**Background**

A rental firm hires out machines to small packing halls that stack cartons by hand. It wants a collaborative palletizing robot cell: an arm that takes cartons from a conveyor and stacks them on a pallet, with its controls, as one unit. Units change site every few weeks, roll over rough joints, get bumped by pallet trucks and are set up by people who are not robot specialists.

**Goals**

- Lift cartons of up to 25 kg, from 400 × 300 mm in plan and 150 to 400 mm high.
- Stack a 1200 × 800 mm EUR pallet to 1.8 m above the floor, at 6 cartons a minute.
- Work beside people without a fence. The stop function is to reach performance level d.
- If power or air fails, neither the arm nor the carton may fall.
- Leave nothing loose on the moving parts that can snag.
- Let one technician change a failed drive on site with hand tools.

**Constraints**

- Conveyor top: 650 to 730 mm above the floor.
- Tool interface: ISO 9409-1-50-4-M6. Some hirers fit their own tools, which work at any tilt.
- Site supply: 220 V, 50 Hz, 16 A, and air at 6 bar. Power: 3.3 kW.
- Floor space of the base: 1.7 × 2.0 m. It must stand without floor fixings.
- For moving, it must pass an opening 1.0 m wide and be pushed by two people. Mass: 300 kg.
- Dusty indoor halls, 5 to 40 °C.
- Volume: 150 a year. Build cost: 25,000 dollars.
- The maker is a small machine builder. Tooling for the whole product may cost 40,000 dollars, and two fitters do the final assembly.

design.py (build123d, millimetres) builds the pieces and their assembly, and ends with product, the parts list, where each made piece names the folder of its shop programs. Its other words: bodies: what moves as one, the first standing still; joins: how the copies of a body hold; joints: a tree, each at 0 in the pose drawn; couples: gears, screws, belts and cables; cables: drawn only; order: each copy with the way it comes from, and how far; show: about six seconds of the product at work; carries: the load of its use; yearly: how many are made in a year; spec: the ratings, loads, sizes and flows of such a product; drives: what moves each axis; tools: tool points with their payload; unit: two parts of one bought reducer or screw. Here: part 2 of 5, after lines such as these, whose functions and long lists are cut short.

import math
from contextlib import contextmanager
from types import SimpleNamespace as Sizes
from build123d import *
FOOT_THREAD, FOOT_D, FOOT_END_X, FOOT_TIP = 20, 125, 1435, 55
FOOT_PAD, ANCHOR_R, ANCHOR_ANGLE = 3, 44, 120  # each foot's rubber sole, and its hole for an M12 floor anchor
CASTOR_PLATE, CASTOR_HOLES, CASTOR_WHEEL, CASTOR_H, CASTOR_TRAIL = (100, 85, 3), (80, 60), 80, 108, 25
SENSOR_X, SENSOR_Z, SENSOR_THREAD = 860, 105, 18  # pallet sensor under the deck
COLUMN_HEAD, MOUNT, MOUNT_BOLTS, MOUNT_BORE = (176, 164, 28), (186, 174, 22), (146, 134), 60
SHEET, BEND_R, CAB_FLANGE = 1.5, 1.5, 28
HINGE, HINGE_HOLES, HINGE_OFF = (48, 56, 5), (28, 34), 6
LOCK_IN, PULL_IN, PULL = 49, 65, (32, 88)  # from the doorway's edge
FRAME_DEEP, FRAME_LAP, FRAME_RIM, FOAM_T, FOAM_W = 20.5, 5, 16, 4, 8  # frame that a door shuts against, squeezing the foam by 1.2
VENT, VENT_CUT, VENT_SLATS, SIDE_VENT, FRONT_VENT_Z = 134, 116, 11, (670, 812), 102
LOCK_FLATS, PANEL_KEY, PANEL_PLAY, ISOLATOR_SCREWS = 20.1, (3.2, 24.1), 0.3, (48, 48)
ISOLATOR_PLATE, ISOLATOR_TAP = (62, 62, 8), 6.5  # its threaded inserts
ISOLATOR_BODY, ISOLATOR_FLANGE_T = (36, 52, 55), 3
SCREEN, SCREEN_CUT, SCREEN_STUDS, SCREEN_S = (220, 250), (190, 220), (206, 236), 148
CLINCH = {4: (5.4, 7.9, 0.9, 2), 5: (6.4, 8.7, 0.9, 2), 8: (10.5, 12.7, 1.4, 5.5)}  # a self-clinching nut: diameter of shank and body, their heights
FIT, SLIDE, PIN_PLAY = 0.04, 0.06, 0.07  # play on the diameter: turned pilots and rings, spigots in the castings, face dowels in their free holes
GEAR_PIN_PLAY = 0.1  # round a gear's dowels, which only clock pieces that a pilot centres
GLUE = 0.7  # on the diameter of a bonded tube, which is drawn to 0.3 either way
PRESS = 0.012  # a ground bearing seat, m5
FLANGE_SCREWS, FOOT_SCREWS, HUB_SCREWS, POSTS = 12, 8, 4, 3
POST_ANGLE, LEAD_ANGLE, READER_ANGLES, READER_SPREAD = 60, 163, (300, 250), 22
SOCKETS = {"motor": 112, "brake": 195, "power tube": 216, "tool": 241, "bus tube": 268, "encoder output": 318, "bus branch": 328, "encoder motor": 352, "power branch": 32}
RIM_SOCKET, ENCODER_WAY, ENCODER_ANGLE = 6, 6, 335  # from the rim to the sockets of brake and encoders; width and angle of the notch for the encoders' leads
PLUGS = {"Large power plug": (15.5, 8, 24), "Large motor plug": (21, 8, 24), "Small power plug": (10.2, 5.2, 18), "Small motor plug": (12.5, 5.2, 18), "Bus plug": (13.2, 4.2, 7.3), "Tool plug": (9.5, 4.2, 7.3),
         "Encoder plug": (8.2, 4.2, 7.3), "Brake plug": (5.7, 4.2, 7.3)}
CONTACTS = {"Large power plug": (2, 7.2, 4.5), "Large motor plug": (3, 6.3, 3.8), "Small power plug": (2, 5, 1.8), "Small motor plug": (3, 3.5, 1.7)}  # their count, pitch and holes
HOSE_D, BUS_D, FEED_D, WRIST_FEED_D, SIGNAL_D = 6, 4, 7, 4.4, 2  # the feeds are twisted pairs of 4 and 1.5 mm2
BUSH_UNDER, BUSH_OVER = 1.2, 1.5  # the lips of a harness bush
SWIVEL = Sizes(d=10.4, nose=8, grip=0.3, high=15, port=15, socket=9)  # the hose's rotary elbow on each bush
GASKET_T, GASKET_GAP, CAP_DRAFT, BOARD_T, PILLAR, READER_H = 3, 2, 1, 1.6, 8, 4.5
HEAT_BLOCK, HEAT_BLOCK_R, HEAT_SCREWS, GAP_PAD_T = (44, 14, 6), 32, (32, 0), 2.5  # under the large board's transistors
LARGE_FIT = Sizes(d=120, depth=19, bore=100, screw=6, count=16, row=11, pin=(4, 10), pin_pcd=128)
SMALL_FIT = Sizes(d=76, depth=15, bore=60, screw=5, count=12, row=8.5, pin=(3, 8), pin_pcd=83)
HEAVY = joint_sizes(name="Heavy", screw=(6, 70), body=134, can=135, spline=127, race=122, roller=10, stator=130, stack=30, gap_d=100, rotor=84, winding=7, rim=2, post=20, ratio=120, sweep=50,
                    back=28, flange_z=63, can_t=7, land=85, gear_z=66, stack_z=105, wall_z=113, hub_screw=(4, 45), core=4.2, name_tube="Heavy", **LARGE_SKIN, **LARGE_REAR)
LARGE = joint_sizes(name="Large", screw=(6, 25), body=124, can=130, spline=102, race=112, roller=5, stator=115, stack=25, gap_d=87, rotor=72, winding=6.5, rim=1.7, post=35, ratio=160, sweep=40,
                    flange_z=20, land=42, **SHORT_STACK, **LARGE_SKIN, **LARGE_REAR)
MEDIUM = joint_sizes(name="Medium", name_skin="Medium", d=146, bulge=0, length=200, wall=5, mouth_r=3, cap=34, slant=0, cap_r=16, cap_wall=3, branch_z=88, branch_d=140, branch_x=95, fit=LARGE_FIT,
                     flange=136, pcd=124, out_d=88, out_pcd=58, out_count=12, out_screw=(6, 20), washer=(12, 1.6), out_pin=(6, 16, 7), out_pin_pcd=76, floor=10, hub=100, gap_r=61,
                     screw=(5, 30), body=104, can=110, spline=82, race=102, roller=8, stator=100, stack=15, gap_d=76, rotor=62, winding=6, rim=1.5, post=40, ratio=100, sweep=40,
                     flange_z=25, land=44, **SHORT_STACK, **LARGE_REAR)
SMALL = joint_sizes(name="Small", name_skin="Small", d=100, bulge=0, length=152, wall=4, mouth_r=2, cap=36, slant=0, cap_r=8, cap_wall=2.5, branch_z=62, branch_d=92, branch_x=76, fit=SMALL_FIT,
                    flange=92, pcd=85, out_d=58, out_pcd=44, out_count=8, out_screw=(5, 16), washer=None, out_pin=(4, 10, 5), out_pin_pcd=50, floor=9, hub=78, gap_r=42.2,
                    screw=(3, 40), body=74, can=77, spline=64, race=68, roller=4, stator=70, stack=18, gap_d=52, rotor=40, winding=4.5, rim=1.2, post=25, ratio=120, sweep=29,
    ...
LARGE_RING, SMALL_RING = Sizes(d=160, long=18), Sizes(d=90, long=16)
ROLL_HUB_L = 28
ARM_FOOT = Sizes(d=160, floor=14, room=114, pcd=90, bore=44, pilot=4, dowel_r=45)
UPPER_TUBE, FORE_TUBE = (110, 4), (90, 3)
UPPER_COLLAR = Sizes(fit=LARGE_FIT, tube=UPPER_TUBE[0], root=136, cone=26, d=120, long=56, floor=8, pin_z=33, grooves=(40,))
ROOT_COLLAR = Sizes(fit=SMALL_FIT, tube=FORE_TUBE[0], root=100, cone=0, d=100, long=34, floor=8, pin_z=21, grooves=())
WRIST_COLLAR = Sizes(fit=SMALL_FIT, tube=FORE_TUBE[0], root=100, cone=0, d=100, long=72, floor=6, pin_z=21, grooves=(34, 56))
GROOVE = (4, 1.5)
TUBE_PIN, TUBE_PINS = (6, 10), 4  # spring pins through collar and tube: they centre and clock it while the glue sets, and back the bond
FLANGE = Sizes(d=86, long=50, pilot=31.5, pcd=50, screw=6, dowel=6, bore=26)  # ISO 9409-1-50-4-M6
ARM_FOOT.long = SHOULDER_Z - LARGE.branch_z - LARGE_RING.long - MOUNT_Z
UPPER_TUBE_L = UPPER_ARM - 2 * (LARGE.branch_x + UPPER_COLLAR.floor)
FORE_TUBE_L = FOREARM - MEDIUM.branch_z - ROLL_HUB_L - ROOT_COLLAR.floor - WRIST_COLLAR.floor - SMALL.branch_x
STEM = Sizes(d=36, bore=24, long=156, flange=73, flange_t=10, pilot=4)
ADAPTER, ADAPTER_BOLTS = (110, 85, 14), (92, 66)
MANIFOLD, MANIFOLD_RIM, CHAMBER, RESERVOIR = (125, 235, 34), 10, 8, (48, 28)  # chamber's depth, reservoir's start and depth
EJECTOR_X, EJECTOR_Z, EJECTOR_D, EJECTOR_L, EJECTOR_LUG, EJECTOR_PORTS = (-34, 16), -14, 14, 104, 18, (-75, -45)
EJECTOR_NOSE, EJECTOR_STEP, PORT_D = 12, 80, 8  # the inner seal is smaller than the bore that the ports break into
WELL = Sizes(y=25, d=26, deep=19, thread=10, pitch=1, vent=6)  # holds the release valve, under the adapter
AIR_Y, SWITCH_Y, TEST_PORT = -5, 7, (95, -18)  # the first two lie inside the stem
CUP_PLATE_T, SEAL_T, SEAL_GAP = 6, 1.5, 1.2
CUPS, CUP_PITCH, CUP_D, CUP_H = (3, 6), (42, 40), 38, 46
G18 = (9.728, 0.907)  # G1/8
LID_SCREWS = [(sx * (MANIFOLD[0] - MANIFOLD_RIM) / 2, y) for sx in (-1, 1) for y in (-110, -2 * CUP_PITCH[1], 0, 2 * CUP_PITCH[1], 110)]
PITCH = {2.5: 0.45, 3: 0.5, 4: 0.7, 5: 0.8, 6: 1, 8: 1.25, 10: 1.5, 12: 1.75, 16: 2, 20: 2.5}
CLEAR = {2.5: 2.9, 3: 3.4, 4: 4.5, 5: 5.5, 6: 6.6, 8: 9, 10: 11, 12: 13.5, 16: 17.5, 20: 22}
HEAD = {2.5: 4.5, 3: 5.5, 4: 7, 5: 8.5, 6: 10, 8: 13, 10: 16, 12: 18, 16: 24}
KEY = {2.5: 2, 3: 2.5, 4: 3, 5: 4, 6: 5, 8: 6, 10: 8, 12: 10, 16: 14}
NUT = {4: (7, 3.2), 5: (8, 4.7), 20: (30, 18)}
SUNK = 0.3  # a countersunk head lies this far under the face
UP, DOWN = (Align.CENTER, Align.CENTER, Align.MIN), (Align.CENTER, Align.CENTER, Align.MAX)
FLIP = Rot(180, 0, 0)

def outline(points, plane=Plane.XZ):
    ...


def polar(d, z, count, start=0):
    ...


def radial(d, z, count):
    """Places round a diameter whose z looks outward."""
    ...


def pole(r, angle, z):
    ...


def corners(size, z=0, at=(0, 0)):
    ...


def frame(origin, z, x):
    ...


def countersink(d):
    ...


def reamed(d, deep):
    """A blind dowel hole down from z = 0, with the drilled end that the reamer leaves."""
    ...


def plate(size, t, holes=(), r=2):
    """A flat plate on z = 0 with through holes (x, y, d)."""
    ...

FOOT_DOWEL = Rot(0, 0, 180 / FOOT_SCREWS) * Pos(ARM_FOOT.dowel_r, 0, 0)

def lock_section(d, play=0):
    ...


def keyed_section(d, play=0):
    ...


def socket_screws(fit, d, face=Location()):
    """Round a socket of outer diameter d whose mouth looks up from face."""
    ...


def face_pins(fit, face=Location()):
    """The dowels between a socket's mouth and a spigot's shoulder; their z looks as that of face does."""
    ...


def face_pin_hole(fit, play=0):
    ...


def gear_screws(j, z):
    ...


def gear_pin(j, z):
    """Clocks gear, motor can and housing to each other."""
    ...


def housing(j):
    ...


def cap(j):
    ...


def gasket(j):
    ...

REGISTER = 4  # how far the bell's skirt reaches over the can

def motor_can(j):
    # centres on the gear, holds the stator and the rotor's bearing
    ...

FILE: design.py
def shaft_profile(j, stock=0):
    """stock is left on the bearing seat for grinding."""
    journal, tail, step = (j.shaft + PRESS) / 2 + stock, (j.shaft - FIT) / 2, j.wall_z + j.bearing[1]
    rotor_z, seat, pilot, shoulder = j.stack_z - j.stack - 2, (j.rotor - FIT) / 2, (j.input_d + FIT) / 2, max(j.rotor, j.input_d) / 2 + 2
    seal, seal_z = j.tube_seal[0] / 2, j.input_z + j.tube_seal[1]
    return [(pilot, j.gear_z + 1, 0.3), (shoulder, j.gear_z + 1, 0.3), (shoulder, rotor_z), (seat, rotor_z), (seat, j.hub_z, 0.4), (j.shaft / 2 + 1.5, j.hub_z), (j.shaft / 2 + 1.5, j.wall_z), (journal, j.wall_z),
            (journal, step - 0.5), (tail, step), (tail, j.shaft_z, 0.5), (j.bore / 2, j.shaft_z), (j.bore / 2, seal_z), (seal, seal_z), (seal, j.input_z, 0.4), (pilot, j.input_z)]


FLAT = 1.2  # two flats drive the brake's hub


def flats(j, play, low):
    """What the two flats take off the shaft from the height low upward; play widens what is left."""
    with BuildPart() as cheeks:
        with Locations(*polar(j.shaft - 2 * FLAT + play, low, 2)):
            Box(2 * FLAT, j.shaft, j.shaft_z - low, align=(Align.MIN, Align.CENTER, Align.MIN))
    return cheeks.part


def rotor_shaft(j):
    # screwed to the wave generator, carries seal, magnets, brake disc and encoder ring
    with BuildPart() as shaft:
        revolve(outline(shaft_profile(j)))
        with Locations(*polar(j.hub_pcd, j.hub_z, HUB_SCREWS, 45)):
            Hole(CLEAR[j.hub_screw[0]] / 2, j.hub_z - j.input_z)
        add(flats(j, 0, j.can_z + 0.5), mode=Mode.SUBTRACT)
    return shaft.part


TRACK_LEAD_IN = 1.5  # a cone that opens the seal's lip


def tube_profile(j, stock=0):
    """stock is left on the seal's track, both seats and the front shoulder for grinding."""
    r, track, edge = (j.tube - FIT) / 2 + stock, j.track / 2 + stock, 0.3 + stock
    return [(j.tube_bore / 2, j.out_z, 0.4), (r, j.out_z, edge), (r, j.back - 2 * stock), ((r + track) / 2, j.back), (track, j.back + TRACK_LEAD_IN), (track, j.bell_z), (r, j.bell_z), (r, j.tube_z, edge),
            (j.tube_bore / 2, j.tube_z, 0.4)]


def cable_tube(j):
    # turns with the output and keeps the cables off the rotor; the grease seal runs on it where it is hardened, and ground to h8 and Ra 0.4 without lead
    with BuildPart() as tube:
        revolve(outline(tube_profile(j)))
    return tube.part


CARRIER_L, CARRIER_RIM, CARRIER_PLAY = {"Large": 18, "Small": 12}, (1, 2), 0.4  # its length; width and height of the rim that it stops on


def carrier_rim(j):
    """Radius and height of the step in the bore of the gear's output disc."""
    return j.out_bore / 2 + CARRIER_RIM[0], j.back - CARRIER_L[j.name_rear] + CARRIER_RIM[1]


def carrier_profile(j):
    """z = 0 is its back, on which the cable tube's shoulder stops."""
    seat, rim, front = (j.out_bore - FIT) / 2, carrier_rim(j)[0] - CARRIER_PLAY / 2, -CARRIER_L[j.name_rear]
    return [(j.tube / 2, front, 0.4), (rim, front, 0.3), (rim, front + CARRIER_RIM[1]), (seat, front + CARRIER_RIM[1]), (seat, 0, 0.8), (j.tube / 2, 0)]


def tube_carrier(j):
    # centres the cable tube in the gear's output disc, and closes that bore once the rotor's bearing is pressed on; bonded with retaining compound, which keeps the grease in
    with BuildPart() as carrier:
        revolve(outline(carrier_profile(j)))
    return carrier.part


def reader_screws(j, k, z):
    """k is 0 for the motor's encoder, 1 for the output's."""
    return [Rot(0, 0, READER_ANGLES[k] + side * READER_SPREAD) * Pos(j.ring[k] / 2 + 4, 0, z) for side in (-1, 1)]


BELL_PORT, BELL_SINK, POST_TAP = 9, 4.5, 8  # the port passes the motor encoder's plug
BELL_PLAY = 0.15  # of the skirt on can and brake, filled with heat paste


def bell_port(j, z):
    return Rot(0, 0, READER_ANGLES[0] + 45) * Pos(j.ring[0] / 2 + 3.5, 0, z)


def lead_way(j, z):
    """The notch in bell and board that keeps the leads of motor and brake inside the cartridge's outline."""
    return Pos(pole(j.bell / 2 - 1.5, LEAD_ANGLE, z))


def board_notches(j):
    """Place and width of the board's notches: one for the leads of motor and brake, one for those of the encoders."""
    return [(lead_way(j, 0), j.lead_way), (Rot(0, 0, ENCODER_ANGLE - LEAD_ANGLE) * lead_way(j, 0), ENCODER_WAY)]


def heat_block_place(z):
    return Rot(0, 0, SOCKETS["motor"] - 90) * Pos(0, HEAT_BLOCK_R, z)


def heat_screws(z):
    return [heat_block_place(z) * at for at in corners(HEAT_SCREWS)]


def bell_profile(j):
    pilot, bearing, hem = (j.brake_d + BELL_PLAY) / 2, (j.tube_bearing[0] + FIT) / 2, j.can_z - REGISTER
    return [(pilot, hem, 0.4), (j.bell / 2, hem, 0.5), (j.bell / 2, j.top_z, 0.5), (bearing - 1.5, j.top_z), (bearing - 1.5, j.top_z - 2), (bearing, j.top_z - 2), (bearing, j.bell_z, 0.4),
            (j.skirt / 2, j.bell_z), (j.skirt / 2, j.brake_z), (pilot, j.brake_z)]


def encoder_bell(j):
    # carries the cable tube's bearing, the output encoder's reader and the board; its skirt centres the brake and, with heat paste, leads the board's heat into the can
    with BuildPart() as bell:
        revolve(outline(bell_profile(j)))
        with Locations(*polar(j.brake_pcd, j.top_z, POSTS)):
            CounterBoreHole(CLEAR[j.brake_screw[0]] / 2, (HEAD[j.brake_screw[0]] + 1) / 2, BELL_SINK, j.top_z - j.brake_z)
        with Locations(*polar(j.post_pcd, j.top_z, POSTS, POST_ANGLE)):
            Hole(1.5, POST_TAP)
            Hole(1.25, POST_TAP + 3 * PITCH[3])
        with Locations(*reader_screws(j, 1, j.top_z)):
            Hole(1.25, j.top_z - j.bell_z)
        with Locations(bell_port(j, j.top_z)):
            Hole(BELL_PORT / 2, j.top_z - j.bell_z)
        with Locations(lead_way(j, j.top_z)):
            Hole(j.lead_way / 2)
        if j is not SMALL:
            with Locations(*heat_screws(j.top_z)):
                Hole(1.5, j.top_z - j.bell_z)
    return bell.part


def make_heat_block():
    # takes the transistors' heat from the board to the bell
    with BuildPart() as block:
        add(plate(HEAT_BLOCK[:2], HEAT_BLOCK[2]))
        with Locations(*corners(HEAT_SCREWS, HEAT_BLOCK[2])):
            CounterSinkHole(CLEAR[3] / 2, countersink(3) / 2, HEAT_BLOCK[2], 90)
    return block.part


def drive_board(j):
    # servo drive under the cap
    with BuildPart() as board:
        with BuildSketch():
            Circle(j.bell / 2)
            Circle(j.board_hole / 2, mode=Mode.SUBTRACT)
            with PolarLocations(j.post_pcd / 2, POSTS, POST_ANGLE):
                Circle(1.6, mode=Mode.SUBTRACT)
            for at, wide in board_notches(j):
                with Locations(at):
                    Circle(wide / 2, mode=Mode.SUBTRACT)
        extrude(amount=BOARD_T)
        for socket in ("motor", "power tube", "power branch"):
            count, pitch, wide = CONTACTS[plug_name(j, socket)]
            with Locations(Pos(0, 0, -j.board_z) * socket_place(j, socket)), GridLocations(pitch, 1, count, 1):
                Hole(wide / 2, BOARD_T)
    return board.part


def socket_place(j, name):
    """On the board's top, with x along the rim; brake and encoders plug in at the rim, and the bus to the branch starts further in, for its bend."""
    r = j.bell / 2 - RIM_SOCKET if name.split()[0] in ("brake", "encoder") else j.socket_r - 7 * (name == "bus branch")
    return Rot(0, 0, SOCKETS[name] - 90) * Pos(0, r, j.board_z + BOARD_T)


def plug_name(j, socket):
    kind = socket.split()[0]
    return f"{j.name_rear} {kind} plug" if kind in ("power", "motor") else f"{kind.title()} plug"


def output_seat(j):
    """The part of an output piece that runs in the lip seal and centres on the gear, from its bore outward."""
    pilot = (j.out_d + FIT) / 2
    return [(pilot, j.out_z), (pilot, j.front - 0.5, 0.4), (j.hub / 2, j.front - 0.5, 0.8)]


def ring_profile(j, ring):
    fit, bore, end = j.fit, j.tube_bore / 2 + 4, -ring.long - j.fit.depth + 0.5
    return [(bore, j.out_z), *output_seat(j), (j.hub / 2, -0.8), (ring.d / 2, -0.8, 0.5), (ring.d / 2, -ring.long, 0.8), ((fit.d - SLIDE) / 2, -ring.long), ((fit.d - SLIDE) / 2, end, 0.8),
            (fit.bore / 2, end, 0.5), (fit.bore / 2, j.out_z - j.floor), (bore, j.out_z - j.floor, 1)]


def output_screws(j, z=None):
    return polar(j.out_pcd, j.out_z - j.floor if z is None else z, j.out_count, 180 / j.out_count)


def output_pins(j):
    """Two dowels between the screws, not opposite each other, so that the output goes on one way only."""
    return polar(j.out_pin_pcd, j.out_z, j.out_count)[: j.out_count // 2 : j.out_count // 2 - 1]


def output_pin_hole(j):
    """In the output piece, which holds the dowels; their free holes are the gear's."""
    return j.out_pin[0], j.out_pin[2] + 0.5


def output_ring(j, ring):
    fit = j.fit
    with BuildPart() as part:
        revolve(outline(ring_profile(j, ring)))
        with Locations(*output_screws(j)):
            Cylinder(CLEAR[j.out_screw[0]] / 2, j.floor, align=UP, mode=Mode.SUBTRACT)
        with Locations(*output_pins(j)):
            add(reamed(*output_pin_hole(j)), mode=Mode.SUBTRACT)
        with Locations(*socket_screws(fit, fit.d, Pos(0, 0, -ring.long))):
            Hole(fit.screw / 2, (fit.d - fit.bore) / 2 + 1)
        with Locations(*[at * FLIP for at in face_pins(fit, Pos(0, 0, -ring.long))]):
            add(reamed(*face_pin_hole(fit)), mode=Mode.SUBTRACT)
    return part.part


ROLL_SOCKET = Pos(0, 0, -ROLL_HUB_L) * FLIP


def roll_hub_profile():
    j, fit, bore = MEDIUM, SMALL_FIT, MEDIUM.tube_bore / 2 + 4
    return [(bore, j.out_z), *output_seat(j), (j.hub / 2, -ROLL_HUB_L, 0.8), (fit.d / 2, -ROLL_HUB_L, 0.5), (fit.d / 2, j.out_z - j.floor), (bore, j.out_z - j.floor, 1)]


def make_roll_hub():
    j, fit = MEDIUM, SMALL_FIT
    with BuildPart() as hub:
        revolve(outline(roll_hub_profile()))
        with Locations(*output_screws(j)):
            Cylinder(CLEAR[j.out_screw[0]] / 2, j.floor, align=UP, mode=Mode.SUBTRACT)
        with Locations(*output_pins(j)):
            add(reamed(*output_pin_hole(j)), mode=Mode.SUBTRACT)
        with Locations(*socket_screws(fit, j.hub, ROLL_SOCKET)):
            CounterSinkHole(CLEAR[fit.screw] / 2, countersink(fit.screw) / 2, (j.hub - fit.d) / 2 + 2, 90)
        with Locations(*face_pins(fit, ROLL_SOCKET)):
            add(reamed(*face_pin_hole(fit, PIN_PLAY)), mode=Mode.SUBTRACT)
    return hub.part


def tool_flange_profile():
    j, f = SMALL, FLANGE
    return [(f.bore / 2, j.out_z), *output_seat(j), (j.hub / 2, -0.8), (f.d / 2, -0.8, 0.5), (f.d / 2, -f.long, 1.5), (f.pilot / 2, -f.long, 0.5), (f.pilot / 2, 6 - f.long), (f.bore / 2, 6 - f.long)]


FLANGE_TAP, FLANGE_DOWEL, FLANGE_SINK = 14, 8, 9  # two depths and the counterbores' diameter


def make_tool_flange():
    j, f = SMALL, FLANGE
    with BuildPart() as flange:
        revolve(outline(tool_flange_profile()))
        with Locations(*output_screws(j)):
            Cylinder(CLEAR[j.out_screw[0]] / 2, j.floor, align=UP, mode=Mode.SUBTRACT)
            Cylinder(FLANGE_SINK / 2, f.long, align=DOWN, mode=Mode.SUBTRACT)
        with Locations(*output_pins(j)):
            add(reamed(*output_pin_hole(j)), mode=Mode.SUBTRACT)
        with Locations(*polar(f.pcd, -f.long, 4, 45)):
            Cylinder(f.screw / 2, FLANGE_TAP, align=UP, mode=Mode.SUBTRACT)
            Cylinder((f.screw - PITCH[f.screw]) / 2, FLANGE_TAP + 3, align=UP, mode=Mode.SUBTRACT)
        with Locations((f.pcd / 2, 0, -f.long)):
            Cylinder(f.dowel / 2, FLANGE_DOWEL, align=UP, mode=Mode.SUBTRACT)
            Cylinder(f.dowel / 2 - 0.1, FLANGE_DOWEL + 1, align=UP, mode=Mode.SUBTRACT)
    return flange.part


def foot_profile():
    f, fit = ARM_FOOT, LARGE_FIT
    return [(f.bore / 2, -f.pilot, 1), ((MOUNT_BORE - FIT) / 2, -f.pilot, 0.8), ((MOUNT_BORE - FIT) / 2, 0), (f.d / 2, 0, 0.8), (f.d / 2, f.long, 0.8), (fit.d / 2, f.long, 0.5), (fit.d / 2, f.long - fit.depth),
            (f.room / 2, f.long - fit.depth), (f.room / 2, f.floor), (f.bore / 2, f.floor, 1)]


def make_arm_foot():
    f, fit = ARM_FOOT, LARGE_FIT
    with BuildPart() as foot:
        revolve(outline(foot_profile()))
        with Locations(*polar(f.pcd, f.floor, FOOT_SCREWS)):
            Hole(CLEAR[10] / 2, f.floor)
        with Locations(Pos(0, 0, f.floor) * FOOT_DOWEL):
            Hole(4.05, f.floor)
        with Locations(*socket_screws(fit, f.d, Pos(0, 0, f.long))):
            CounterSinkHole(CLEAR[fit.screw] / 2, countersink(fit.screw) / 2, (f.d - fit.d) / 2 + 2, 90)
        with Locations(*face_pins(fit, Pos(0, 0, f.long))):
            add(reamed(*face_pin_hole(fit, PIN_PLAY)), mode=Mode.SUBTRACT)
    return foot.part


def collar_profile(c):
    """z = 0 bears on the socket's mouth; the tube is bonded in from above."""
    fit, end = c.fit, 0.5 - c.fit.depth
    outside = [(c.root / 2, 0, 0.5), (c.root / 2, 4), (c.d / 2, c.cone)] if c.cone else [(c.d / 2, 0, 0.8)]
    return [(fit.bore / 2, end, 0.5), ((fit.d - SLIDE) / 2, end, 0.8), ((fit.d - SLIDE) / 2, 0), *outside, (c.d / 2, c.long, 2.5), ((c.tube + GLUE) / 2, c.long, 0.6), ((c.tube + GLUE) / 2, c.floor), (fit.bore / 2, c.floor, 0.5)]


def collar(c):
    fit = c.fit
    with BuildPart() as part:
        revolve(outline(collar_profile(c)))
        for z in c.grooves:
            revolve(outline([(c.d / 2 - GROOVE[1], z), (c.d, z), (c.d, z + GROOVE[0]), (c.d / 2 - GROOVE[1], z + GROOVE[0])]), mode=Mode.SUBTRACT)
        with Locations(*socket_screws(fit, fit.d)):
            Hole(fit.screw / 2, (fit.d - fit.bore) / 2 + 1)
        with Locations(*[at * FLIP for at in face_pins(fit)]):
            add(reamed(*face_pin_hole(fit)), mode=Mode.SUBTRACT)
        with Locations(*radial(c.d, c.pin_z, TUBE_PINS)):
            Hole(TUBE_PIN[0] / 2, TUBE_PIN[1])
    return part.part


def tube_pins(size, length, collars):
    first, last = (c.pin_z - c.floor for c in collars)
    return radial(size[0], first, TUBE_PINS) + radial(size[0], length - last, TUBE_PINS)


def link_tube(size, length, collars):
    with BuildPart() as tube:
        with BuildSketch():
            Circle(size[0] / 2)
            Circle(size[0] / 2 - size[1], mode=Mode.SUBTRACT)
        extrude(amount=length)
        with Locations(*tube_pins(size, length, collars)):
            Hole(TUBE_PIN[0] / 2, TUBE_PIN[1])
    return tube.part


UPPER_LINK, FORE_LINK = (UPPER_TUBE, UPPER_TUBE_L, (UPPER_COLLAR, UPPER_COLLAR)), (FORE_TUBE, FORE_TUBE_L, (ROOT_COLLAR, WRIST_COLLAR))


def make_heavy_housing():
    return housing(HEAVY)


def make_heavy_motor_can():
    return motor_can(HEAVY)


def make_heavy_rotor_shaft():
    return rotor_shaft(HEAVY)


def make_heavy_cable_tube():
    return cable_tube(HEAVY)


def make_large_housing():
    return housing(LARGE)


def make_large_cap():
    return cap(LARGE)


def make_large_gasket():
    return gasket(LARGE)


def make_large_motor_can():
    return motor_can(LARGE)


def make_large_rotor_shaft():
    return rotor_shaft(LARGE)


def make_large_cable_tube():
    return cable_tube(LARGE)


def make_large_tube_carrier():
    return tube_carrier(LARGE)


def make_large_encoder_bell():
    return encoder_bell(LARGE)


def make_large_drive_board():
    return drive_board(LARGE)


def make_large_output_ring():
    return output_ring(LARGE, LARGE_RING)


def make_medium_housing():
    return housing(MEDIUM)


def make_medium_cap():
    return cap(MEDIUM)


def make_medium_gasket():
    return gasket(MEDIUM)


def make_medium_motor_can():
    return motor_can(MEDIUM)


def make_medium_rotor_shaft():
    return rotor_shaft(MEDIUM)


def make_small_housing():
    return housing(SMALL)


def make_small_cap():
    return cap(SMALL)


def make_small_gasket():
    return gasket(SMALL)


def make_small_motor_can():
    return motor_can(SMALL)


def make_small_rotor_shaft():
    return rotor_shaft(SMALL)


def make_small_cable_tube():
    return cable_tube(SMALL)


def make_small_tube_carrier():
    return tube_carrier(SMALL)


def make_small_encoder_bell():
    return encoder_bell(SMALL)


def make_small_drive_board():
    return drive_board(SMALL)


def make_small_output_ring():
    return output_ring(SMALL, SMALL_RING)


def make_upper_collar():
    return collar(UPPER_COLLAR)


def make_root_collar():
    return collar(ROOT_COLLAR)


def make_wrist_collar():
    return collar(WRIST_COLLAR)


def make_upper_arm_tube():
    return link_tube(*UPPER_LINK)


def make_forearm_tube():
    return link_tube(*FORE_LINK)


# ---------------------------------------------------------------- gripper

def stem_profile():
    s, pilot = STEM, (FLANGE.pilot - FIT) / 2
    return [(s.bore / 2, s.pilot, 0.5), (pilot, s.pilot, 0.6), (pilot, 0), (s.flange / 2, 0, 0.5), (s.flange / 2, -s.flange_t), (s.d / 2, -s.flange_t), (s.d / 2, s.flange_t - s.long), (s.flange / 2, s.flange_t - s.long),
            (s.flange / 2, -s.long, 0.5), (pilot, -s.long), (pilot, -s.long - s.pilot, 0.6), (s.bore / 2, -s.long - s.pilot, 0.5)]


def make_stem():
    with BuildPart() as stem:
        revolve(outline(stem_profile()))
        with Locations(*polar(FLANGE.pcd, 0, 4, 45)):
            Hole(CLEAR[FLANGE.screw] / 2, STEM.flange_t)
        with Locations((FLANGE.pcd / 2, 0, 0)):
            Hole(FLANGE.dowel / 2 + 0.05, STEM.flange_t)
        with Locations(*polar(FLANGE.pcd, STEM.flange_t - STEM.long, 4, 45)):  # in line with the upper holes, so that a driver passes
            Hole(4, STEM.flange_t)
    return stem.part


def make_adapter():
    with BuildPart() as adapter:
        with BuildSketch():
            RectangleRounded(*ADAPTER[:2], 3)
            Circle(FLANGE.pilot / 2, mode=Mode.SUBTRACT)
        extrude(amount=-ADAPTER[2])
        chamfer(adapter.edges().group_by(Axis.Z)[-1], 0.5)
        with Locations(*corners(ADAPTER_BOLTS)):
            CounterBoreHole(CLEAR[6] / 2, 5.5, 6.5, ADAPTER[2])
        with Locations(*[at * FLIP for at in polar(FLANGE.pcd, -ADAPTER[2], 4, 45)]):
            CounterBoreHole(CLEAR[8] / 2, 7, 8.5, ADAPTER[2])
    return adapter.part


EJECTOR_FACES = [frame((x, -MANIFOLD[1] / 2, EJECTOR_Z), (0, -1, 0), (1, 0, 0)) for x in EJECTOR_X]
GALLERY = frame((-MANIFOLD[0] / 2, AIR_Y, EJECTOR_Z), (-1, 0, 0), (0, 1, 0))
TEST_FACE = frame((MANIFOLD[0] / 2, *TEST_PORT), (1, 0, 0), (0, 1, 0))
EJECTOR_BORE, GALLERY_L = MANIFOLD[1] / 2 + AIR_Y + 3, MANIFOLD[0] / 2 + EJECTOR_X[1]
WELL_FLOOR = Pos(0, WELL.y, -WELL.deep)
WELL_VENT = frame((-MANIFOLD[0] / 2, WELL.y - 3, EJECTOR_Z), (-1, 0, 0), (0, 1, 0))
VACUUM_PORTS = [Pos(x, y, CHAMBER - MANIFOLD[2]) * FLIP for x in EJECTOR_X for y in EJECTOR_PORTS]
# Reamed seats of the ejectors and the non-return valves: place, diameter, depth
MANIFOLD_SEATS = ([(at, d, deep) for at in EJECTOR_FACES for d, deep in ((EJECTOR_D, EJECTOR_STEP), (EJECTOR_NOSE, EJECTOR_BORE))] + [(at, PORT_D, MANIFOLD[2] - CHAMBER + EJECTOR_Z) for at in VACUUM_PORTS])
EJECTOR_LEAD_IN = 0.8
# Drilled passages and threads: place, drill, its depth, thread, its depth
MANIFOLD_HOLES = ([(at * Pos(EJECTOR_LUG, 0, 0), 3.3, 13, 4, 10) for at in EJECTOR_FACES]
                  + [(GALLERY, 8.8, GALLERY_L, G18[0], 9), (TEST_FACE, 8.8, MANIFOLD_RIM + 6, G18[0], MANIFOLD_RIM + 2), (Pos(0, AIR_Y, 0), 5, -EJECTOR_Z, 6, 7), (Pos(0, SWITCH_Y, 0), 4.2, MANIFOLD[2] - CHAMBER + 3, 5, 7)]
                  + [(at, 5, 14, 6, 11) for at in corners(ADAPTER_BOLTS)] + [(Pos(x, y, -MANIFOLD[2]) * FLIP, 3.3, 14, 4, 11) for x, y in LID_SCREWS]
                  + [(WELL_FLOOR, WELL.thread - WELL.pitch, 11, WELL.thread, 9), (WELL_VENT, WELL.vent, (MANIFOLD[0] - WELL.d) / 2 + 3, 0, 0)])
CHAMBER_SIZE = (MANIFOLD[0] - 2 * MANIFOLD_RIM, MANIFOLD[1] - 2 * MANIFOLD_RIM)
RESERVOIR_SIZE = (CHAMBER_SIZE[0], CHAMBER_SIZE[1] / 2 - RESERVOIR[0])
RESERVOIR_Y = RESERVOIR[0] + RESERVOIR_SIZE[1] / 2
CUP_PLACES = [((i - (CUPS[0] - 1) / 2) * CUP_PITCH[0], (k - (CUPS[1] - 1) / 2) * CUP_PITCH[1]) for i in range(CUPS[0]) for k in range(CUPS[1])]


def make_manifold():
    with BuildPart() as block:
        with BuildSketch():
            RectangleRounded(*MANIFOLD[:2], 3)
        extrude(amount=-MANIFOLD[2])
        chamfer(block.edges().group_by(Axis.Z)[-1], 0.5)
        for size, y, deep in ((CHAMBER_SIZE, 0, CHAMBER), (RESERVOIR_SIZE, RESERVOIR_Y, RESERVOIR[1])):
            with BuildSketch(Plane.XY.offset(-MANIFOLD[2])):
                with Locations((0, y)):
                    RectangleRounded(*size, 10)
            extrude(amount=deep, mode=Mode.SUBTRACT)
        with Locations(WELL_FLOOR):
            Cylinder(WELL.d / 2, WELL.deep, align=UP, mode=Mode.SUBTRACT)
        with Locations(*EJECTOR_FACES):
            Cone(EJECTOR_D / 2, EJECTOR_D / 2 + EJECTOR_LEAD_IN, EJECTOR_LEAD_IN, align=DOWN, mode=Mode.SUBTRACT)
        for at, drill, deep, thread, long in MANIFOLD_HOLES + [(*seat, 0, 0) for seat in MANIFOLD_SEATS]:
            with Locations(at):
                Hole(drill / 2, deep)
                if thread:
                    Hole(thread / 2, long)
            with Locations(at * Pos(0, 0, -deep)):
                Cone(0, drill / 2, 0.3 * drill, align=DOWN, mode=Mode.SUBTRACT)
    return block.part


def make_manifold_seal():
    with BuildPart() as seal:
        add(plate(MANIFOLD[:2], SEAL_T, [(x, y, CLEAR[4]) for x, y in LID_SCREWS], 3))
        with BuildSketch():
            RectangleRounded(*CHAMBER_SIZE, 10)
        extrude(amount=SEAL_T, mode=Mode.SUBTRACT)
    return seal.part


def make_cup_plate():
    """z = 0 is the face that carries the cups."""
    with BuildPart() as lid:
        add(plate(MANIFOLD[:2], CUP_PLATE_T, [(x, y, G18[0]) for x, y in CUP_PLACES], 3))
        with Locations(*[Pos(x, y, 0) * FLIP for x, y in LID_SCREWS]):
            CounterSinkHole(CLEAR[4] / 2, countersink(4) / 2 - SUNK, CUP_PLATE_T, 90)
    return lid.part


# ---------------------------------------------------------------- bought parts

def turned(points):
    with BuildPart() as part:
        revolve(outline(points))
    return part.part


def hexagon(across, z=0):
    with BuildSketch(Plane.XY.offset(z)) as sketch:
        RegularPolygon(across / 2, 6, major_radius=False)
    return sketch.sketch


def keyed(points, key, top, deep):
    with BuildPart() as screw:
        revolve(outline(points))
        extrude(hexagon(key, top), -deep, mode=Mode.SUBTRACT)
    return screw.part


def make_cap_screw(d, length):
    return keyed([(0, -length), (d / 2, -length, 0.1 * d), (d / 2, 0), (HEAD[d] / 2, 0), (HEAD[d] / 2, d, 0.1 * d), (0, d)], KEY[d], d, 0.55 * d)


def make_washer_screw(j):
    """An output screw with its captive washer."""
    (d, length), (wide, t) = j.out_screw, j.washer
    return keyed([(0, t - length), (d / 2, t - length, 0.1 * d), (d / 2, 0), (wide / 2, 0), (wide / 2, t), (HEAD[d] / 2, t), (HEAD[d] / 2, t + d, 0.1 * d), (0, t + d)], KEY[d], t + d, 0.55 * d)


def make_sunk_screw(d, length):
    return keyed([(0, -length), (d / 2, -length, 0.1 * d), (d / 2, -0.62 * d), (1.12 * d, 0), (0, 0)], KEY[d] * 0.78, 0, 0.44 * d)


def make_button_screw(d, length):
    return keyed([(0, -length), (d / 2, -length, 0.1 * d), (d / 2, 0), (0.95 * d, 0), (0.95 * d, 0.12 * d), (0.75 * d, 0.38 * d), (0.45 * d, 0.55 * d), (0, 0.55 * d)], KEY[d] * 0.78, 0.55 * d, 0.35 * d)


def make_set_screw(d, length):
    return keyed([(0, -length), (d / 2, -length, 0.15 * d), (d / 2, 0), (0, 0)], d / 2, 0, 2)


def make_nut(d, across=None, high=None):
    with BuildPart() as nut:
        extrude(hexagon(across or NUT[d][0]), high or NUT[d][1])
        Hole(d / 2)
    return nut.part


def make_clinch_nut(d):
    shank, body, deep, high = CLINCH[d]
    return turned([(d / 2, -deep), (shank / 2, -deep), (shank / 2, 0), (body / 2, 0), (body / 2, high), (d / 2, high)])


def make_dowel(d, length):
    return turned([(0, 0), (d / 2, 0, 0.1 * d), (d / 2, length, 0.1 * d), (0, length)])


def make_spring_pin(d, length):
    with BuildPart() as pin:
        revolve(outline([(0.3 * d, -length), (d / 2, -length, 0.6), (d / 2, 0, 0.3), (0.3 * d, 0)]))
        Box(d, 0.3, length, align=(Align.MIN, Align.CENTER, Align.MAX), mode=Mode.SUBTRACT)
    return pin.part


def make_standoff(length):
    with BuildPart() as standoff:
        Cylinder(0.59 * 5.5, length, align=UP)
        chamfer(standoff.edges().filter_by(GeomType.CIRCLE), 0.08 * 5.5)
        with BuildSketch():
            RegularPolygon(5.5 / 2, 6, major_radius=False, rotation=30)
        extrude(amount=length, mode=Mode.INTERSECT)
        with Locations((0, 0, length)):
            Cylinder(1.5, 6, align=DOWN, mode=Mode.SUBTRACT)
        Cylinder(1.5 - 0.65 * PITCH[3], 0.75, align=DOWN)  # undercut
        with Locations((0, 0, -0.75)):
            Cylinder(1.5, 5.25, align=DOWN)
        chamfer(standoff.edges().group_by(Axis.Z)[0], 0.3)
    return standoff.part


def make_bearing_ring(bore, outer, wide, inner):
    """The inner ring, or the outer ring with balls and shields."""
    split_r = bore / 2 + 0.16 * (outer - bore)
    low, high = (bore / 2, split_r) if inner else (split_r + 0.1, outer / 2)
    return turned([(low, 0, 0.3), (high, 0, 0.3), (high, wide, 0.3), (low, wide, 0.3)])


# Gear, seal, motor, brake and encoders lie inside the joints; the gears' flanges and the slim seals are made to the robot maker's order

def roller_track(j, grow=0):
    """The section that the crossed rollers sweep, in the middle of the output disc's rim."""
    r, z, half = j.race / 2, (j.front + j.back - 1) / 2, j.roller / math.sqrt(2) + grow
    return outline([(r - half, z), (r, z - half), (r + half, z), (r, z + half)])


def output_tap(j):
    return j.out_screw[1] - j.floor + 4


def make_gear_housing(j):
    """Circular spline, with the outer ring and the rollers of the crossed roller bearing, and the input's seal."""
    teeth, race, back = j.spline / 2 + 0.4, j.race / 2 + 0.4, j.back - 1 + math.copysign(0.5, j.race - j.spline)
    with BuildPart() as case:
        revolve(outline([(race, j.front), ((j.flange - SLIDE) / 2, j.front, 0.4), ((j.flange - SLIDE) / 2, j.flange_z, 0.4), (j.body / 2, j.flange_z), (j.body / 2, j.gear_z, 0.6), (j.input_d / 2 + 0.1, j.gear_z),
                         (j.input_d / 2 + 0.1, j.gear_z - 2), (teeth, j.gear_z - 2), (teeth, back), (race, back)]))
        revolve(roller_track(j))
        with Locations(*[at * FLIP for at in gear_screws(j, j.front)]):
            CounterBoreHole(CLEAR[j.screw[0]] / 2, HEAD[j.screw[0]] / 2 + 0.25, j.screw_z - j.front, j.flange_z - j.front)
        with Locations(gear_pin(j, j.flange_z)):
            Hole((j.gear_pin[0] + GEAR_PIN_PLAY) / 2, 7)
    return case.part

def make_gear_output(j):
    """Flexspline cup on the inner ring of the crossed roller bearing; its bore lets an anvil through to the wave generator's hub."""
    teeth, (rim, step) = j.spline / 2, carrier_rim(j)
    with BuildPart() as disc:
        revolve(outline([(rim, j.out_z, 0.5), (j.out_d / 2, j.out_z, 0.5), (j.out_d / 2, j.front), (j.race / 2, j.front), (j.race / 2, j.back - 1), (teeth, j.back - 1), (teeth, j.gear_z - 3), (teeth - 0.8, j.gear_z - 3),
                         (teeth - 0.8, j.back), (j.out_bore / 2, j.back), (j.out_bore / 2, step), (rim, step)]))
        revolve(roller_track(j, 0.2), mode=Mode.SUBTRACT)
        with Locations(*output_screws(j, j.out_z)):
            Cylinder(j.out_screw[0] / 2, output_tap(j), align=UP, mode=Mode.SUBTRACT)
        with Locations(*output_pins(j)):
            Cylinder((j.out_pin[0] + GEAR_PIN_PLAY) / 2, j.out_pin[1] - j.out_pin[2] + 0.5, align=UP, mode=Mode.SUBTRACT)
    return disc.part


def make_wave_generator(j):
    cam, front = j.spline / 2 - 1.1, j.gear_z - 3 - j.spline / 7
    with BuildPart() as wave:
        revolve(outline([(j.bore / 2, front), (cam, front, 0.5), (cam, j.gear_z - 3, 0.5), (j.input_d / 2, j.gear_z - 3), (j.input_d / 2, j.input_z, 0.5), (j.bore / 2, j.input_z)]))
        with Locations(*polar(j.hub_pcd, j.input_z, HUB_SCREWS, 45)):
            Hole(j.hub_screw[0] / 2, 8)
    return wave.part


def make_lip_seal(j):
    outer, lip = j.flange / 2 + 0.12, j.hub / 2 - 0.15
    return turned([(outer, 1), (outer, j.front, 0.4), (outer - 1.5, j.front), (outer - 1.5, 2.2), (lip + 1.8, 2.2), (lip + 1.2, j.front - 1.2), (lip, j.front - 1.8), (lip + 0.8, 1)])


def make_tube_seal(j):
    """In the rotor shaft, its lip on the cable tube: keeps the gear's grease from brake and encoder."""
    outer, lip, low, high = j.tube_seal[0] / 2 + 0.08, j.track / 2 - 0.15, j.input_z + 0.1, j.input_z + j.tube_seal[1]
    return turned([(outer - 0.8, low), (outer, low), (outer, high, 0.3), (lip + 0.7, high), (lip, low + 1), (lip + 0.8, low + 0.4), (lip + 1.4, high - 0.9), (outer - 0.8, high - 0.9)])


def make_stator(j):
    low = j.stack_z - j.stack
    return turned([(j.gap_d / 2, low), (j.stator / 2, low, 0.4), (j.stator / 2, j.stack_z, 0.4), (j.gap_d / 2, j.stack_z)])


def make_windings(j):
    with BuildPart() as coils:
        for z, way in ((j.stack_z - j.stack, -1), (j.stack_z, 1)):
            inner, outer, end = j.gap_d / 2 + 1.3, j.can_bore / 2 - 1, z + way * j.winding
            revolve(outline([(inner, z), (outer, z), (outer, end, 1.5), (inner, end, 1.5)]))
    return coils.part


def make_rotor(j):
    low, outer = j.stack_z - j.stack - 2, j.gap_d / 2 - 0.6
    return turned([(j.rotor / 2, low, 0.4), (outer, low), (outer, j.hub_z), (j.rotor / 2, j.hub_z)])


def make_brake_body(j):
    """Friction flange, armature and coil body, round the disc."""
    bore, room = j.brake_hub / 2 + 0.6, j.brake_pcd / 2 - 3.5
    with BuildPart() as body:
        revolve(outline([(bore, j.can_z), (j.brake_d / 2, j.can_z, 0.5), (j.brake_d / 2, j.brake_z, 0.5), (bore, j.brake_z), (bore, j.can_z + 5.4), (room, j.can_z + 5.4), (room, j.can_z + 2), (bore, j.can_z + 2)]))
        with Locations(*polar(j.brake_pcd, j.brake_z, POSTS)):
            Hole(CLEAR[j.brake_screw[0]] / 2, j.brake_t)
        with Locations(*reader_screws(j, 0, j.brake_z)):
            Hole(1.25, 5)
    return body.part


def make_brake_disc(j):
    """Its hub is bored to the shaft's two flats."""
    bore, hub, disc, nose, top = j.shaft / 2, j.brake_hub / 2, j.brake_pcd / 2 - 4.2, j.shaft / 2 + 1.5, j.brake_z + 0.5
    with BuildPart() as rotor:
        revolve(outline([(bore, j.can_z - 2, 0.3), (nose, j.can_z - 2), (nose, j.can_z + 0.5), (hub, j.can_z + 0.5), (hub, j.can_z + 2.2), (disc, j.can_z + 2.2), (disc, j.can_z + 5.2), (hub, j.can_z + 5.2), (hub, top), (bore, top)]))
        add(flats(j, FIT, j.can_z + 1) & turned([(0, j.can_z), (nose, j.can_z), (nose, top), (0, top)]))
    return rotor.part


def ring_screw(j, k):
    """The set screw of an encoder ring: the motor's bears on a flat of the shaft, the output's on the cable tube."""
    r, z = ((j.shaft / 2 - FLAT, j.brake_z + 3.5), ((j.tube - FIT) / 2, j.top_z + 3))[k]
    return Pos(r + 4, 0, z) * Rot(0, 90, 0)


def make_encoder_ring(j, k):
    """The motor's ring holds the brake's hub down, the output's the inner ring of the tube's bearing."""
    bore, low, high = ((j.shaft, j.brake_z + 0.5, j.shaft_z), (j.tube, j.top_z + 0.5, j.tube_z - 0.5))[k]
    nose = [(bore / 2, j.top_z - 2), (bore / 2 + 1.1, j.top_z - 2), (bore / 2 + 1.1, low)] if k else [(bore / 2, low)]
    with BuildPart() as ring:
        revolve(outline([*nose, (j.ring[k] / 2, low), (j.ring[k] / 2, high), (bore / 2, high)]))
        with Locations(ring_screw(j, k) * Pos(0, 0, 8)):
            Cylinder(1.25, 13, align=DOWN, mode=Mode.SUBTRACT)
    return ring.part


def make_encoder_reader(j, k):
    low, inner = (j.brake_z, j.top_z)[k], j.ring[k] / 2 + 0.4
    with BuildPart() as reader:
        section = outline([(inner, low), (inner + 7.2, low), (inner + 7.2, low + READER_H), (inner, low + READER_H)], Plane.XZ.rotated((0, 0, READER_ANGLES[k] - READER_SPREAD - 11)))
        revolve(section, revolution_arc=2 * READER_SPREAD + 22)
        with Locations(*reader_screws(j, k, low + READER_H)):
            Hole(CLEAR[2.5] / 2, READER_H)
    return reader.part


def make_gap_pad():
    return plate(HEAT_BLOCK[:2], GAP_PAD_T)


def make_board_plug(name):
    """A keyed socket with its plug in it; the power and motor plugs have hoods that lead the cores out sideways."""
    long, wide, high = PLUGS[name]
    with BuildPart() as pair:
        Box(long, wide, 0.6 * high, align=UP)
        chamfer(pair.edges().filter_by(Axis.Z).group_by(Axis.X)[0], wide / 4)
        Box(long - 1, wide - 1, high, align=UP)
        if name in CONTACTS:
            count, pitch, hole = CONTACTS[name]
            with GridLocations(pitch, 1, count, 1):
                Cylinder(hole / 2 - 0.1, BOARD_T + 1.5, align=DOWN)
    return pair.part


def lane(j, line, z):
    return pole(*j.lines[line][1:], z)


def make_harness_bush(j):
    """Grips each cable where it leaves the cable tube, so that no twist reaches a plug, and the nose of the hose's swivel."""
    r, top = j.board_hole / 2, BOARD_T + BUSH_OVER
    with BuildPart() as bush:
        revolve(outline([(0, -BUSH_UNDER), (r + 1, -BUSH_UNDER, 0.5), (r + 1, 0), (r, 0), (r, BOARD_T), (r + 1.5, BOARD_T), (r + 1.5, top, 0.5), (0, top)]))
        for line, (d, *_) in j.lines.items():
            with Locations(lane(j, line, 0)):
                Hole((SWIVEL.nose - SWIVEL.grip if line == "air" else d) / 2)
    return bush.part


SWIVEL_PORT = frame((SWIVEL.port, 0, SWIVEL.high), (1, 0, 0), (0, 1, 0))


def make_hose_swivel():
    # the hose from the cable tube passes the nose and ends in a collet that turns on ball bearings, which stay undrawn; the side port looks toward the branch
    s, low = SWIVEL, -BUSH_UNDER - BOARD_T - BUSH_OVER
    with BuildPart() as elbow:
        revolve(outline([(0, low), (s.nose / 2, low, 0.4), (s.nose / 2, 0), (s.d / 2, 0), (s.d / 2, s.high + s.d / 2, 1), (0, s.high + s.d / 2)]))
        with Locations(SWIVEL_PORT):
            Cylinder(s.d / 2 - 0.4, s.port, align=DOWN)
            CounterBoreHole(2, HOSE_D / 2, s.socket, s.port)
        with Locations(Pos(0, 0, low) * FLIP):
            CounterBoreHole(2.2, HOSE_D / 2 + 0.1, s.socket - low, s.high + 2.5 - low)
    return elbow.part


FUSE_L = 16


def make_fuse_holder():
    with BuildPart() as holder:
        Box(14, 10, FUSE_L)
        fillet(holder.edges().filter_by(Axis.Z), 2)
        Hole(WRIST_FEED_D / 2)
    return holder.part


FOOT_STUD = 170


def make_foot_base():
    with BuildPart() as base:
        revolve(outline([(0, FOOT_PAD), (FOOT_D / 2, FOOT_PAD), (FOOT_D / 2, 10, 2), (22, 17), (16, 26), (0, 26)]))
        with Locations(pole(ANCHOR_R, ANCHOR_ANGLE, 17)):
            CounterBoreHole(CLEAR[12] / 2, 12.5, 6.5, 17)
    return base.part


def make_foot_pad():
    with BuildPart() as sole:
        Cylinder(FOOT_D / 2 - 1, FOOT_PAD, align=UP)
        with Locations(pole(ANCHOR_R, ANCHOR_ANGLE, FOOT_PAD)):
            Hole(CLEAR[12] / 2)
    return sole.part


def make_foot_stud():
    with BuildPart() as stud:
        revolve(outline([(0, 26), (FOOT_THREAD / 2, 26), (FOOT_THREAD / 2, FOOT_STUD, 1.5), (0, FOOT_STUD)]))
        extrude(hexagon(30, 38), 16)
    return stud.part


CASTOR_AXLE = frame((CASTOR_TRAIL, 0, CASTOR_WHEEL / 2 - CASTOR_H), (0, 1, 0), (1, 0, 0))


def make_castor_plate():
    with BuildPart() as top:
        add(plate(CASTOR_PLATE[:2], -CASTOR_PLATE[2], [(p.position.X, p.position.Y, CLEAR[8]) for p in corners(CASTOR_HOLES)], 9))
        revolve(outline([(0, 0), (30, 0), (30, -7), (6, -7), (6, -19), (9, -19), (9, -22), (0, -22)]))
    return top.part


def make_castor_fork():
    axle = CASTOR_WHEEL / 2 - CASTOR_H
    with BuildPart() as fork:
        revolve(outline([(0, -7.05), (30, -7.05), (35, -9), (35, -22, 4), (0, -22)]))
        extrude(outline([(-28, -20), (28, -20), (CASTOR_TRAIL + 14, axle), (CASTOR_TRAIL + 8, axle - 13), (CASTOR_TRAIL - 12, axle - 11), (-20, -42)]), 21, both=True)
        revolve(outline([(0, 0), (6.05, 0), (6.05, -18.95), (9.1, -18.95), (9.1, -24), (0, -24)]), mode=Mode.SUBTRACT)
        with Locations((0, 0, -23)):
            Box(2 * CASTOR_WHEEL, 36, CASTOR_H, align=DOWN, mode=Mode.SUBTRACT)
        with Locations(CASTOR_AXLE):
            Cylinder(6, 50)
    return fork.part


def make_castor_wheel():
    return turned([(6.03, -17.97), (14, -17.97), (14, -12), (28, -12), (30, -15), (CASTOR_WHEEL / 2, -15, 4), (CASTOR_WHEEL / 2, 15, 4), (30, 15), (28, 12), (14, 12), (14, 17.97), (6.03, 17.97)])


def make_hinge_leaf(side):
    """side 1 is the leaf on the wall, with the outer knuckles and the pin; -1 the leaf on the door."""
    wide, long, t = HINGE
    with BuildPart() as leaf:
        with BuildSketch():
            with Locations((side * (wide / 4 + 1), 0)):
                RectangleRounded(wide / 2 - 2, long, 4)
        extrude(amount=t)
        with Locations(Pos(0, 0, HINGE_OFF) * Rot(90, 0, 0)):
            Cylinder(HINGE_OFF + 0.2, long, mode=Mode.SUBTRACT)
            Cylinder(HINGE_OFF - 0.3, long)
        with Locations((side * 4.5, 0, 1)):
            Box(6, long, t - 1, align=UP)
        with Locations(*([(0, 0, HINGE_OFF)] if side > 0 else [(0, y * long / 2, HINGE_OFF) for y in (-1, 1)])):
            Box(15, long / 2 + 0.2, 16, mode=Mode.SUBTRACT)
        with Locations(Pos(0, 0, HINGE_OFF) * Rot(90, 0, 0)):
            Cylinder(2.5 if side > 0 else 2.55, long, mode=Mode.ADD if side > 0 else Mode.SUBTRACT)
        with Locations(*[(side * HINGE_HOLES[0] / 2, k * HINGE_HOLES[1] / 2, t) for k in (-1, 1)]):
            CounterSinkHole(CLEAR[5] / 2, countersink(5) / 2, t, 90)
    return leaf.part


TONGUE_Z = -FRAME_DEEP


def make_lock_housing():
    with BuildPart() as barrel:
        extrude(lock_section(22, PANEL_PLAY), -16)
        revolve(outline([(0, 2.5), (7.1, 2.5), (14, 5.5, 1), (14, 0), (0, 0)]))
        with Locations((0, 0, 2.5)):
            CounterBoreHole(5.1, 7.1, 5.5)
    return barrel.part


def make_lock_insert():
    with BuildPart() as insert:
        revolve(outline([(0, 6), (7, 6, 1), (7, -2.9), (5, -2.9), (5, -16.1), (7, -16.1), (7, TONGUE_Z), (0, TONGUE_Z)]))
        revolve(outline([(2.5, -1), (4.5, -1), (4.5, 6), (2.5, 6)]), mode=Mode.SUBTRACT)  # for a double-bit key
        with Locations(*polar(8.5, 6, 2, 90)):
            Box(3, 2, 7, align=DOWN, mode=Mode.SUBTRACT)
        with Locations((0, 0, TONGUE_Z)):
            Box(8, 8, 3.8, align=DOWN)
        with Locations((0, 0, TONGUE_Z - 3.8)):
            Cylinder(2.5, 10, align=UP, mode=Mode.SUBTRACT)
    return insert.part


def make_lock_tongue():
    with BuildPart() as tongue:
        with BuildSketch(Plane.XY.offset(TONGUE_Z - 4)):
            with Locations((-16, 0)):
                SlotOverall(52, 19)
        extrude(amount=1.5)
        extrude(tongue.faces().sort_by(Axis.Z)[-1], 2.5, taper=60)  # ramp that draws the door onto its seal
        with Locations((0, 0, TONGUE_Z)):
            Box(8.1, 8.1, 4, align=DOWN, mode=Mode.SUBTRACT)
    return tongue.part


def barbs(half):
    """Two catches that snap behind the sheet, at x = half and x = -half."""
    return [outline([(side * (half - 0.5), -SHEET - 0.1), (side * (half + 0.7), -SHEET - 0.1), (side * (half - 0.5), -SHEET - 4)]) for side in (-1, 1)]


def make_door_pull():
    wide, long = PULL[0] - 6.4, PULL[1] - 6.4
    with BuildPart() as pull:
        with BuildSketch():
            RectangleRounded(*PULL, 3)
        extrude(amount=2)
        with BuildSketch():
            RectangleRounded(wide, long, 2)
        extrude(amount=-14)
        extrude(barbs(wide / 2)[0] + barbs(wide / 2)[1], 10, both=True)
        with BuildSketch(Plane.XY.offset(2)):
            RectangleRounded(wide - 3, long - 3, 1)
        extrude(amount=-14.5, mode=Mode.SUBTRACT)
    return pull.part


def make_vent(fan):
    neck, pitch = VENT_CUT - 0.4, (VENT - 16) / VENT_SLATS
    with BuildPart() as vent:
        with BuildSketch():
            RectangleRounded(VENT, VENT, 4)
        extrude(amount=10)
        chamfer(vent.edges().group_by(Axis.Z)[-1], 2)
        with BuildSketch():
            RectangleRounded(neck, neck, 2.5)
        extrude(amount=-16)
        extrude(barbs(neck / 2)[0] + barbs(neck / 2)[1], 15, both=True)
        with Locations((0, 0, 3)):
            Box(neck - 3, neck - 3, 19, align=DOWN, mode=Mode.SUBTRACT)
        with Locations(*[Pos(0, (k - (VENT_SLATS - 1) / 2) * pitch - 1, 7.5) * Rot(25, 0, 0) for k in range(VENT_SLATS)]):
            Box(VENT - 12, pitch / 2, 13, mode=Mode.SUBTRACT)
        if fan:
            with Locations((0, 0, -16)):
                Box(neck - 2, neck - 2, 30, align=DOWN)
                Cylinder(neck / 2 - 4, 30, align=DOWN, mode=Mode.SUBTRACT)
                Cylinder(20, 30, align=DOWN)
            with Locations(*[at * Rot(40, 0, 0) for at in polar(72, -31, 5)]):
                Box(39, 24, 1.5)
    return vent.part


def make_plug(d):
    return turned([(0, 2), (d / 2 + 2.5, 2, 1.2), (d / 2 + 2.5, 0), (d / 2 - 0.1, 0), (d / 2 - 0.1, -SHEET - 0.1), (d / 2 + 0.4, -SHEET - 0.1), (d / 2 - 0.6, -7), (d / 2 - 1.3, -7), (d / 2 - 1.3, 0.5), (0, 0.5)])


def make_grommet(d, t):
    return turned([(d / 2 - 4, 2), (d / 2 + 3, 2, 1), (d / 2 + 3, 0), (d / 2, 0), (d / 2, -t), (d / 2 + 2, -t), (d / 2 + 2, -t - 2, 1), (d / 2 - 4, -t - 2)])


def make_screen_case():
    with BuildPart() as case:
        with BuildSketch():
            RectangleRounded(*SCREEN, 4)
        extrude(amount=6)
        chamfer(case.edges().group_by(Axis.Z)[-1], 1.5)
        with BuildSketch():
            RectangleRounded(SCREEN_CUT[0] - 1, SCREEN_CUT[1] - 1, 4)
        extrude(amount=-40)
        with Locations((0, 0, 6)):
            Box(SCREEN[0] - 50, SCREEN[1] - 44, 2, align=DOWN, mode=Mode.SUBTRACT)
        with Locations(*corners(SCREEN_STUDS)):
            Cylinder(2, 10, align=DOWN)
    return case.part


def make_screen_glass():
    return plate((SCREEN[0] - 53, SCREEN[1] - 47), 1.5, r=1)


def make_button_body():
    return turned([(0, 0.5), (9, 0.5), (9, 3), (12.5, 3, 1.2), (12.5, 0), (11, 0), (11, -20), (9, -20), (9, -38), (0, -38)])


def make_button_lens():
    return turned([(0, 0.5), (8.9, 0.5), (8.9, 5.5, 1), (0, 5.5)])


def panel_key():
    """The lug that lies in the hole's notch; it ends short of the nut."""
    with BuildPart() as lug:
        extrude(keyed_section(20, PANEL_PLAY), PANEL_PLAY - SHEET)
    return lug.part


def make_stop_button():
    with BuildPart() as button:
        revolve(outline([(0, 34), (12, 33), (20, 28), (20, 21), (11, 18), (11, 10), (15, 10, 2), (15, 0), (11, 0), (11, -20), (10, -20), (10, -50), (0, -50)]))
        add(panel_key())
    return button.part


def make_release_switch():
    with BuildPart() as switch:
        revolve(outline([(0, 9), (9, 9, 1), (9, 6), (14.5, 6, 1.5), (14.5, 0), (11, 0), (11, -20), (10, -20), (10, -45), (0, -45)]))
        add(panel_key())
        with Locations((0, 0, 9)):
            Box(2, 8, 8, align=DOWN, mode=Mode.SUBTRACT)  # keyhole
    return switch.part


def make_isolator_plate():
    with BuildPart() as bezel:
        with BuildSketch():
            RectangleRounded(*ISOLATOR_PLATE[:2], 5)
        extrude(amount=ISOLATOR_PLATE[2])
        Cylinder(11, 16, align=DOWN)  # pilot
        Hole(3.05)
        with Locations(*corners(ISOLATOR_SCREWS)):
            Cylinder(2, ISOLATOR_TAP, align=UP, mode=Mode.SUBTRACT)
    return bezel.part


def make_isolator_handle():
    with BuildPart() as handle:
        revolve(outline([(0, 22), (21, 22, 2), (24, 8.05), (3, 8.05), (3, -30), (0, -30)]))
        with BuildSketch(Plane.XY.offset(22)):
            with Locations((-6, 0)):
                SlotOverall(58, 11)
        extrude(amount=13)
    return handle.part


def make_isolator_switch():
    with BuildPart() as switch:
        Box(*ISOLATOR_BODY, align=DOWN)
        fillet(switch.edges().filter_by(Axis.Z), 4)
        add(plate(ISOLATOR_PLATE[:2], -ISOLATOR_FLANGE_T, [(p.position.X, p.position.Y, CLEAR[4]) for p in corners(ISOLATOR_SCREWS)], 5))
        Hole(11 + PANEL_PLAY / 2, 17)
        Hole(3.05, 30)  # the cam takes the handle's shaft
    return switch.part


def make_bulkhead(bore, thread, across):
    """Cable gland or air inlet."""
    with BuildPart() as fitting:
        revolve(outline([(bore / 2, 20), (thread / 2 + 1, 20, 3), (thread / 2 + 1, 5), (thread / 2, 0), (thread / 2, -14), (bore / 2, -14)]))
        extrude(hexagon(across), 5)
        Hole(bore / 2)
    return fitting.part


def make_service_socket():
    return turned([(0, -2), (8, -2), (8, 5), (14, 5, 1.5), (14, 0), (11, 0), (11, -18), (0, -18)])


def make_photo_eye():
    return turned([(0, 7), (7, 7), (7, 8), (11.5, 8, 1), (11.5, 0), (SENSOR_THREAD / 2, 0), (SENSOR_THREAD / 2, -40), (5, -46), (0, -46)])


# Air parts and electrics inside the cabinet

def make_regulator():
    with BuildPart() as unit:
        Box(50, 50, 56, align=UP)
        with Locations(frame((0, 0, 30), (0, 1, 0), (1, 0, 0))):
            Cylinder(17, 70, align=UP)  # knob
            Cylinder(21, 115, align=DOWN)  # bowl
        with Locations((0, 0, 56)):
            Cylinder(20, 16, align=UP)  # gauge
        with Locations(*corners((30, 0))):
            Cylinder(2.5, 10, align=UP, mode=Mode.SUBTRACT)
    return unit.part


def make_valve():
    with BuildPart() as valve:
        Box(44, 60, 27, align=UP)
        with Locations((0, 50, 2)):
            Box(24, 40, 34, align=UP)  # coil
        with Locations(*corners((30, 0))):
            Cylinder(2.5, 10, align=UP, mode=Mode.SUBTRACT)
    return valve.part


RECEIVER_HEAD = (30, 56, 30)
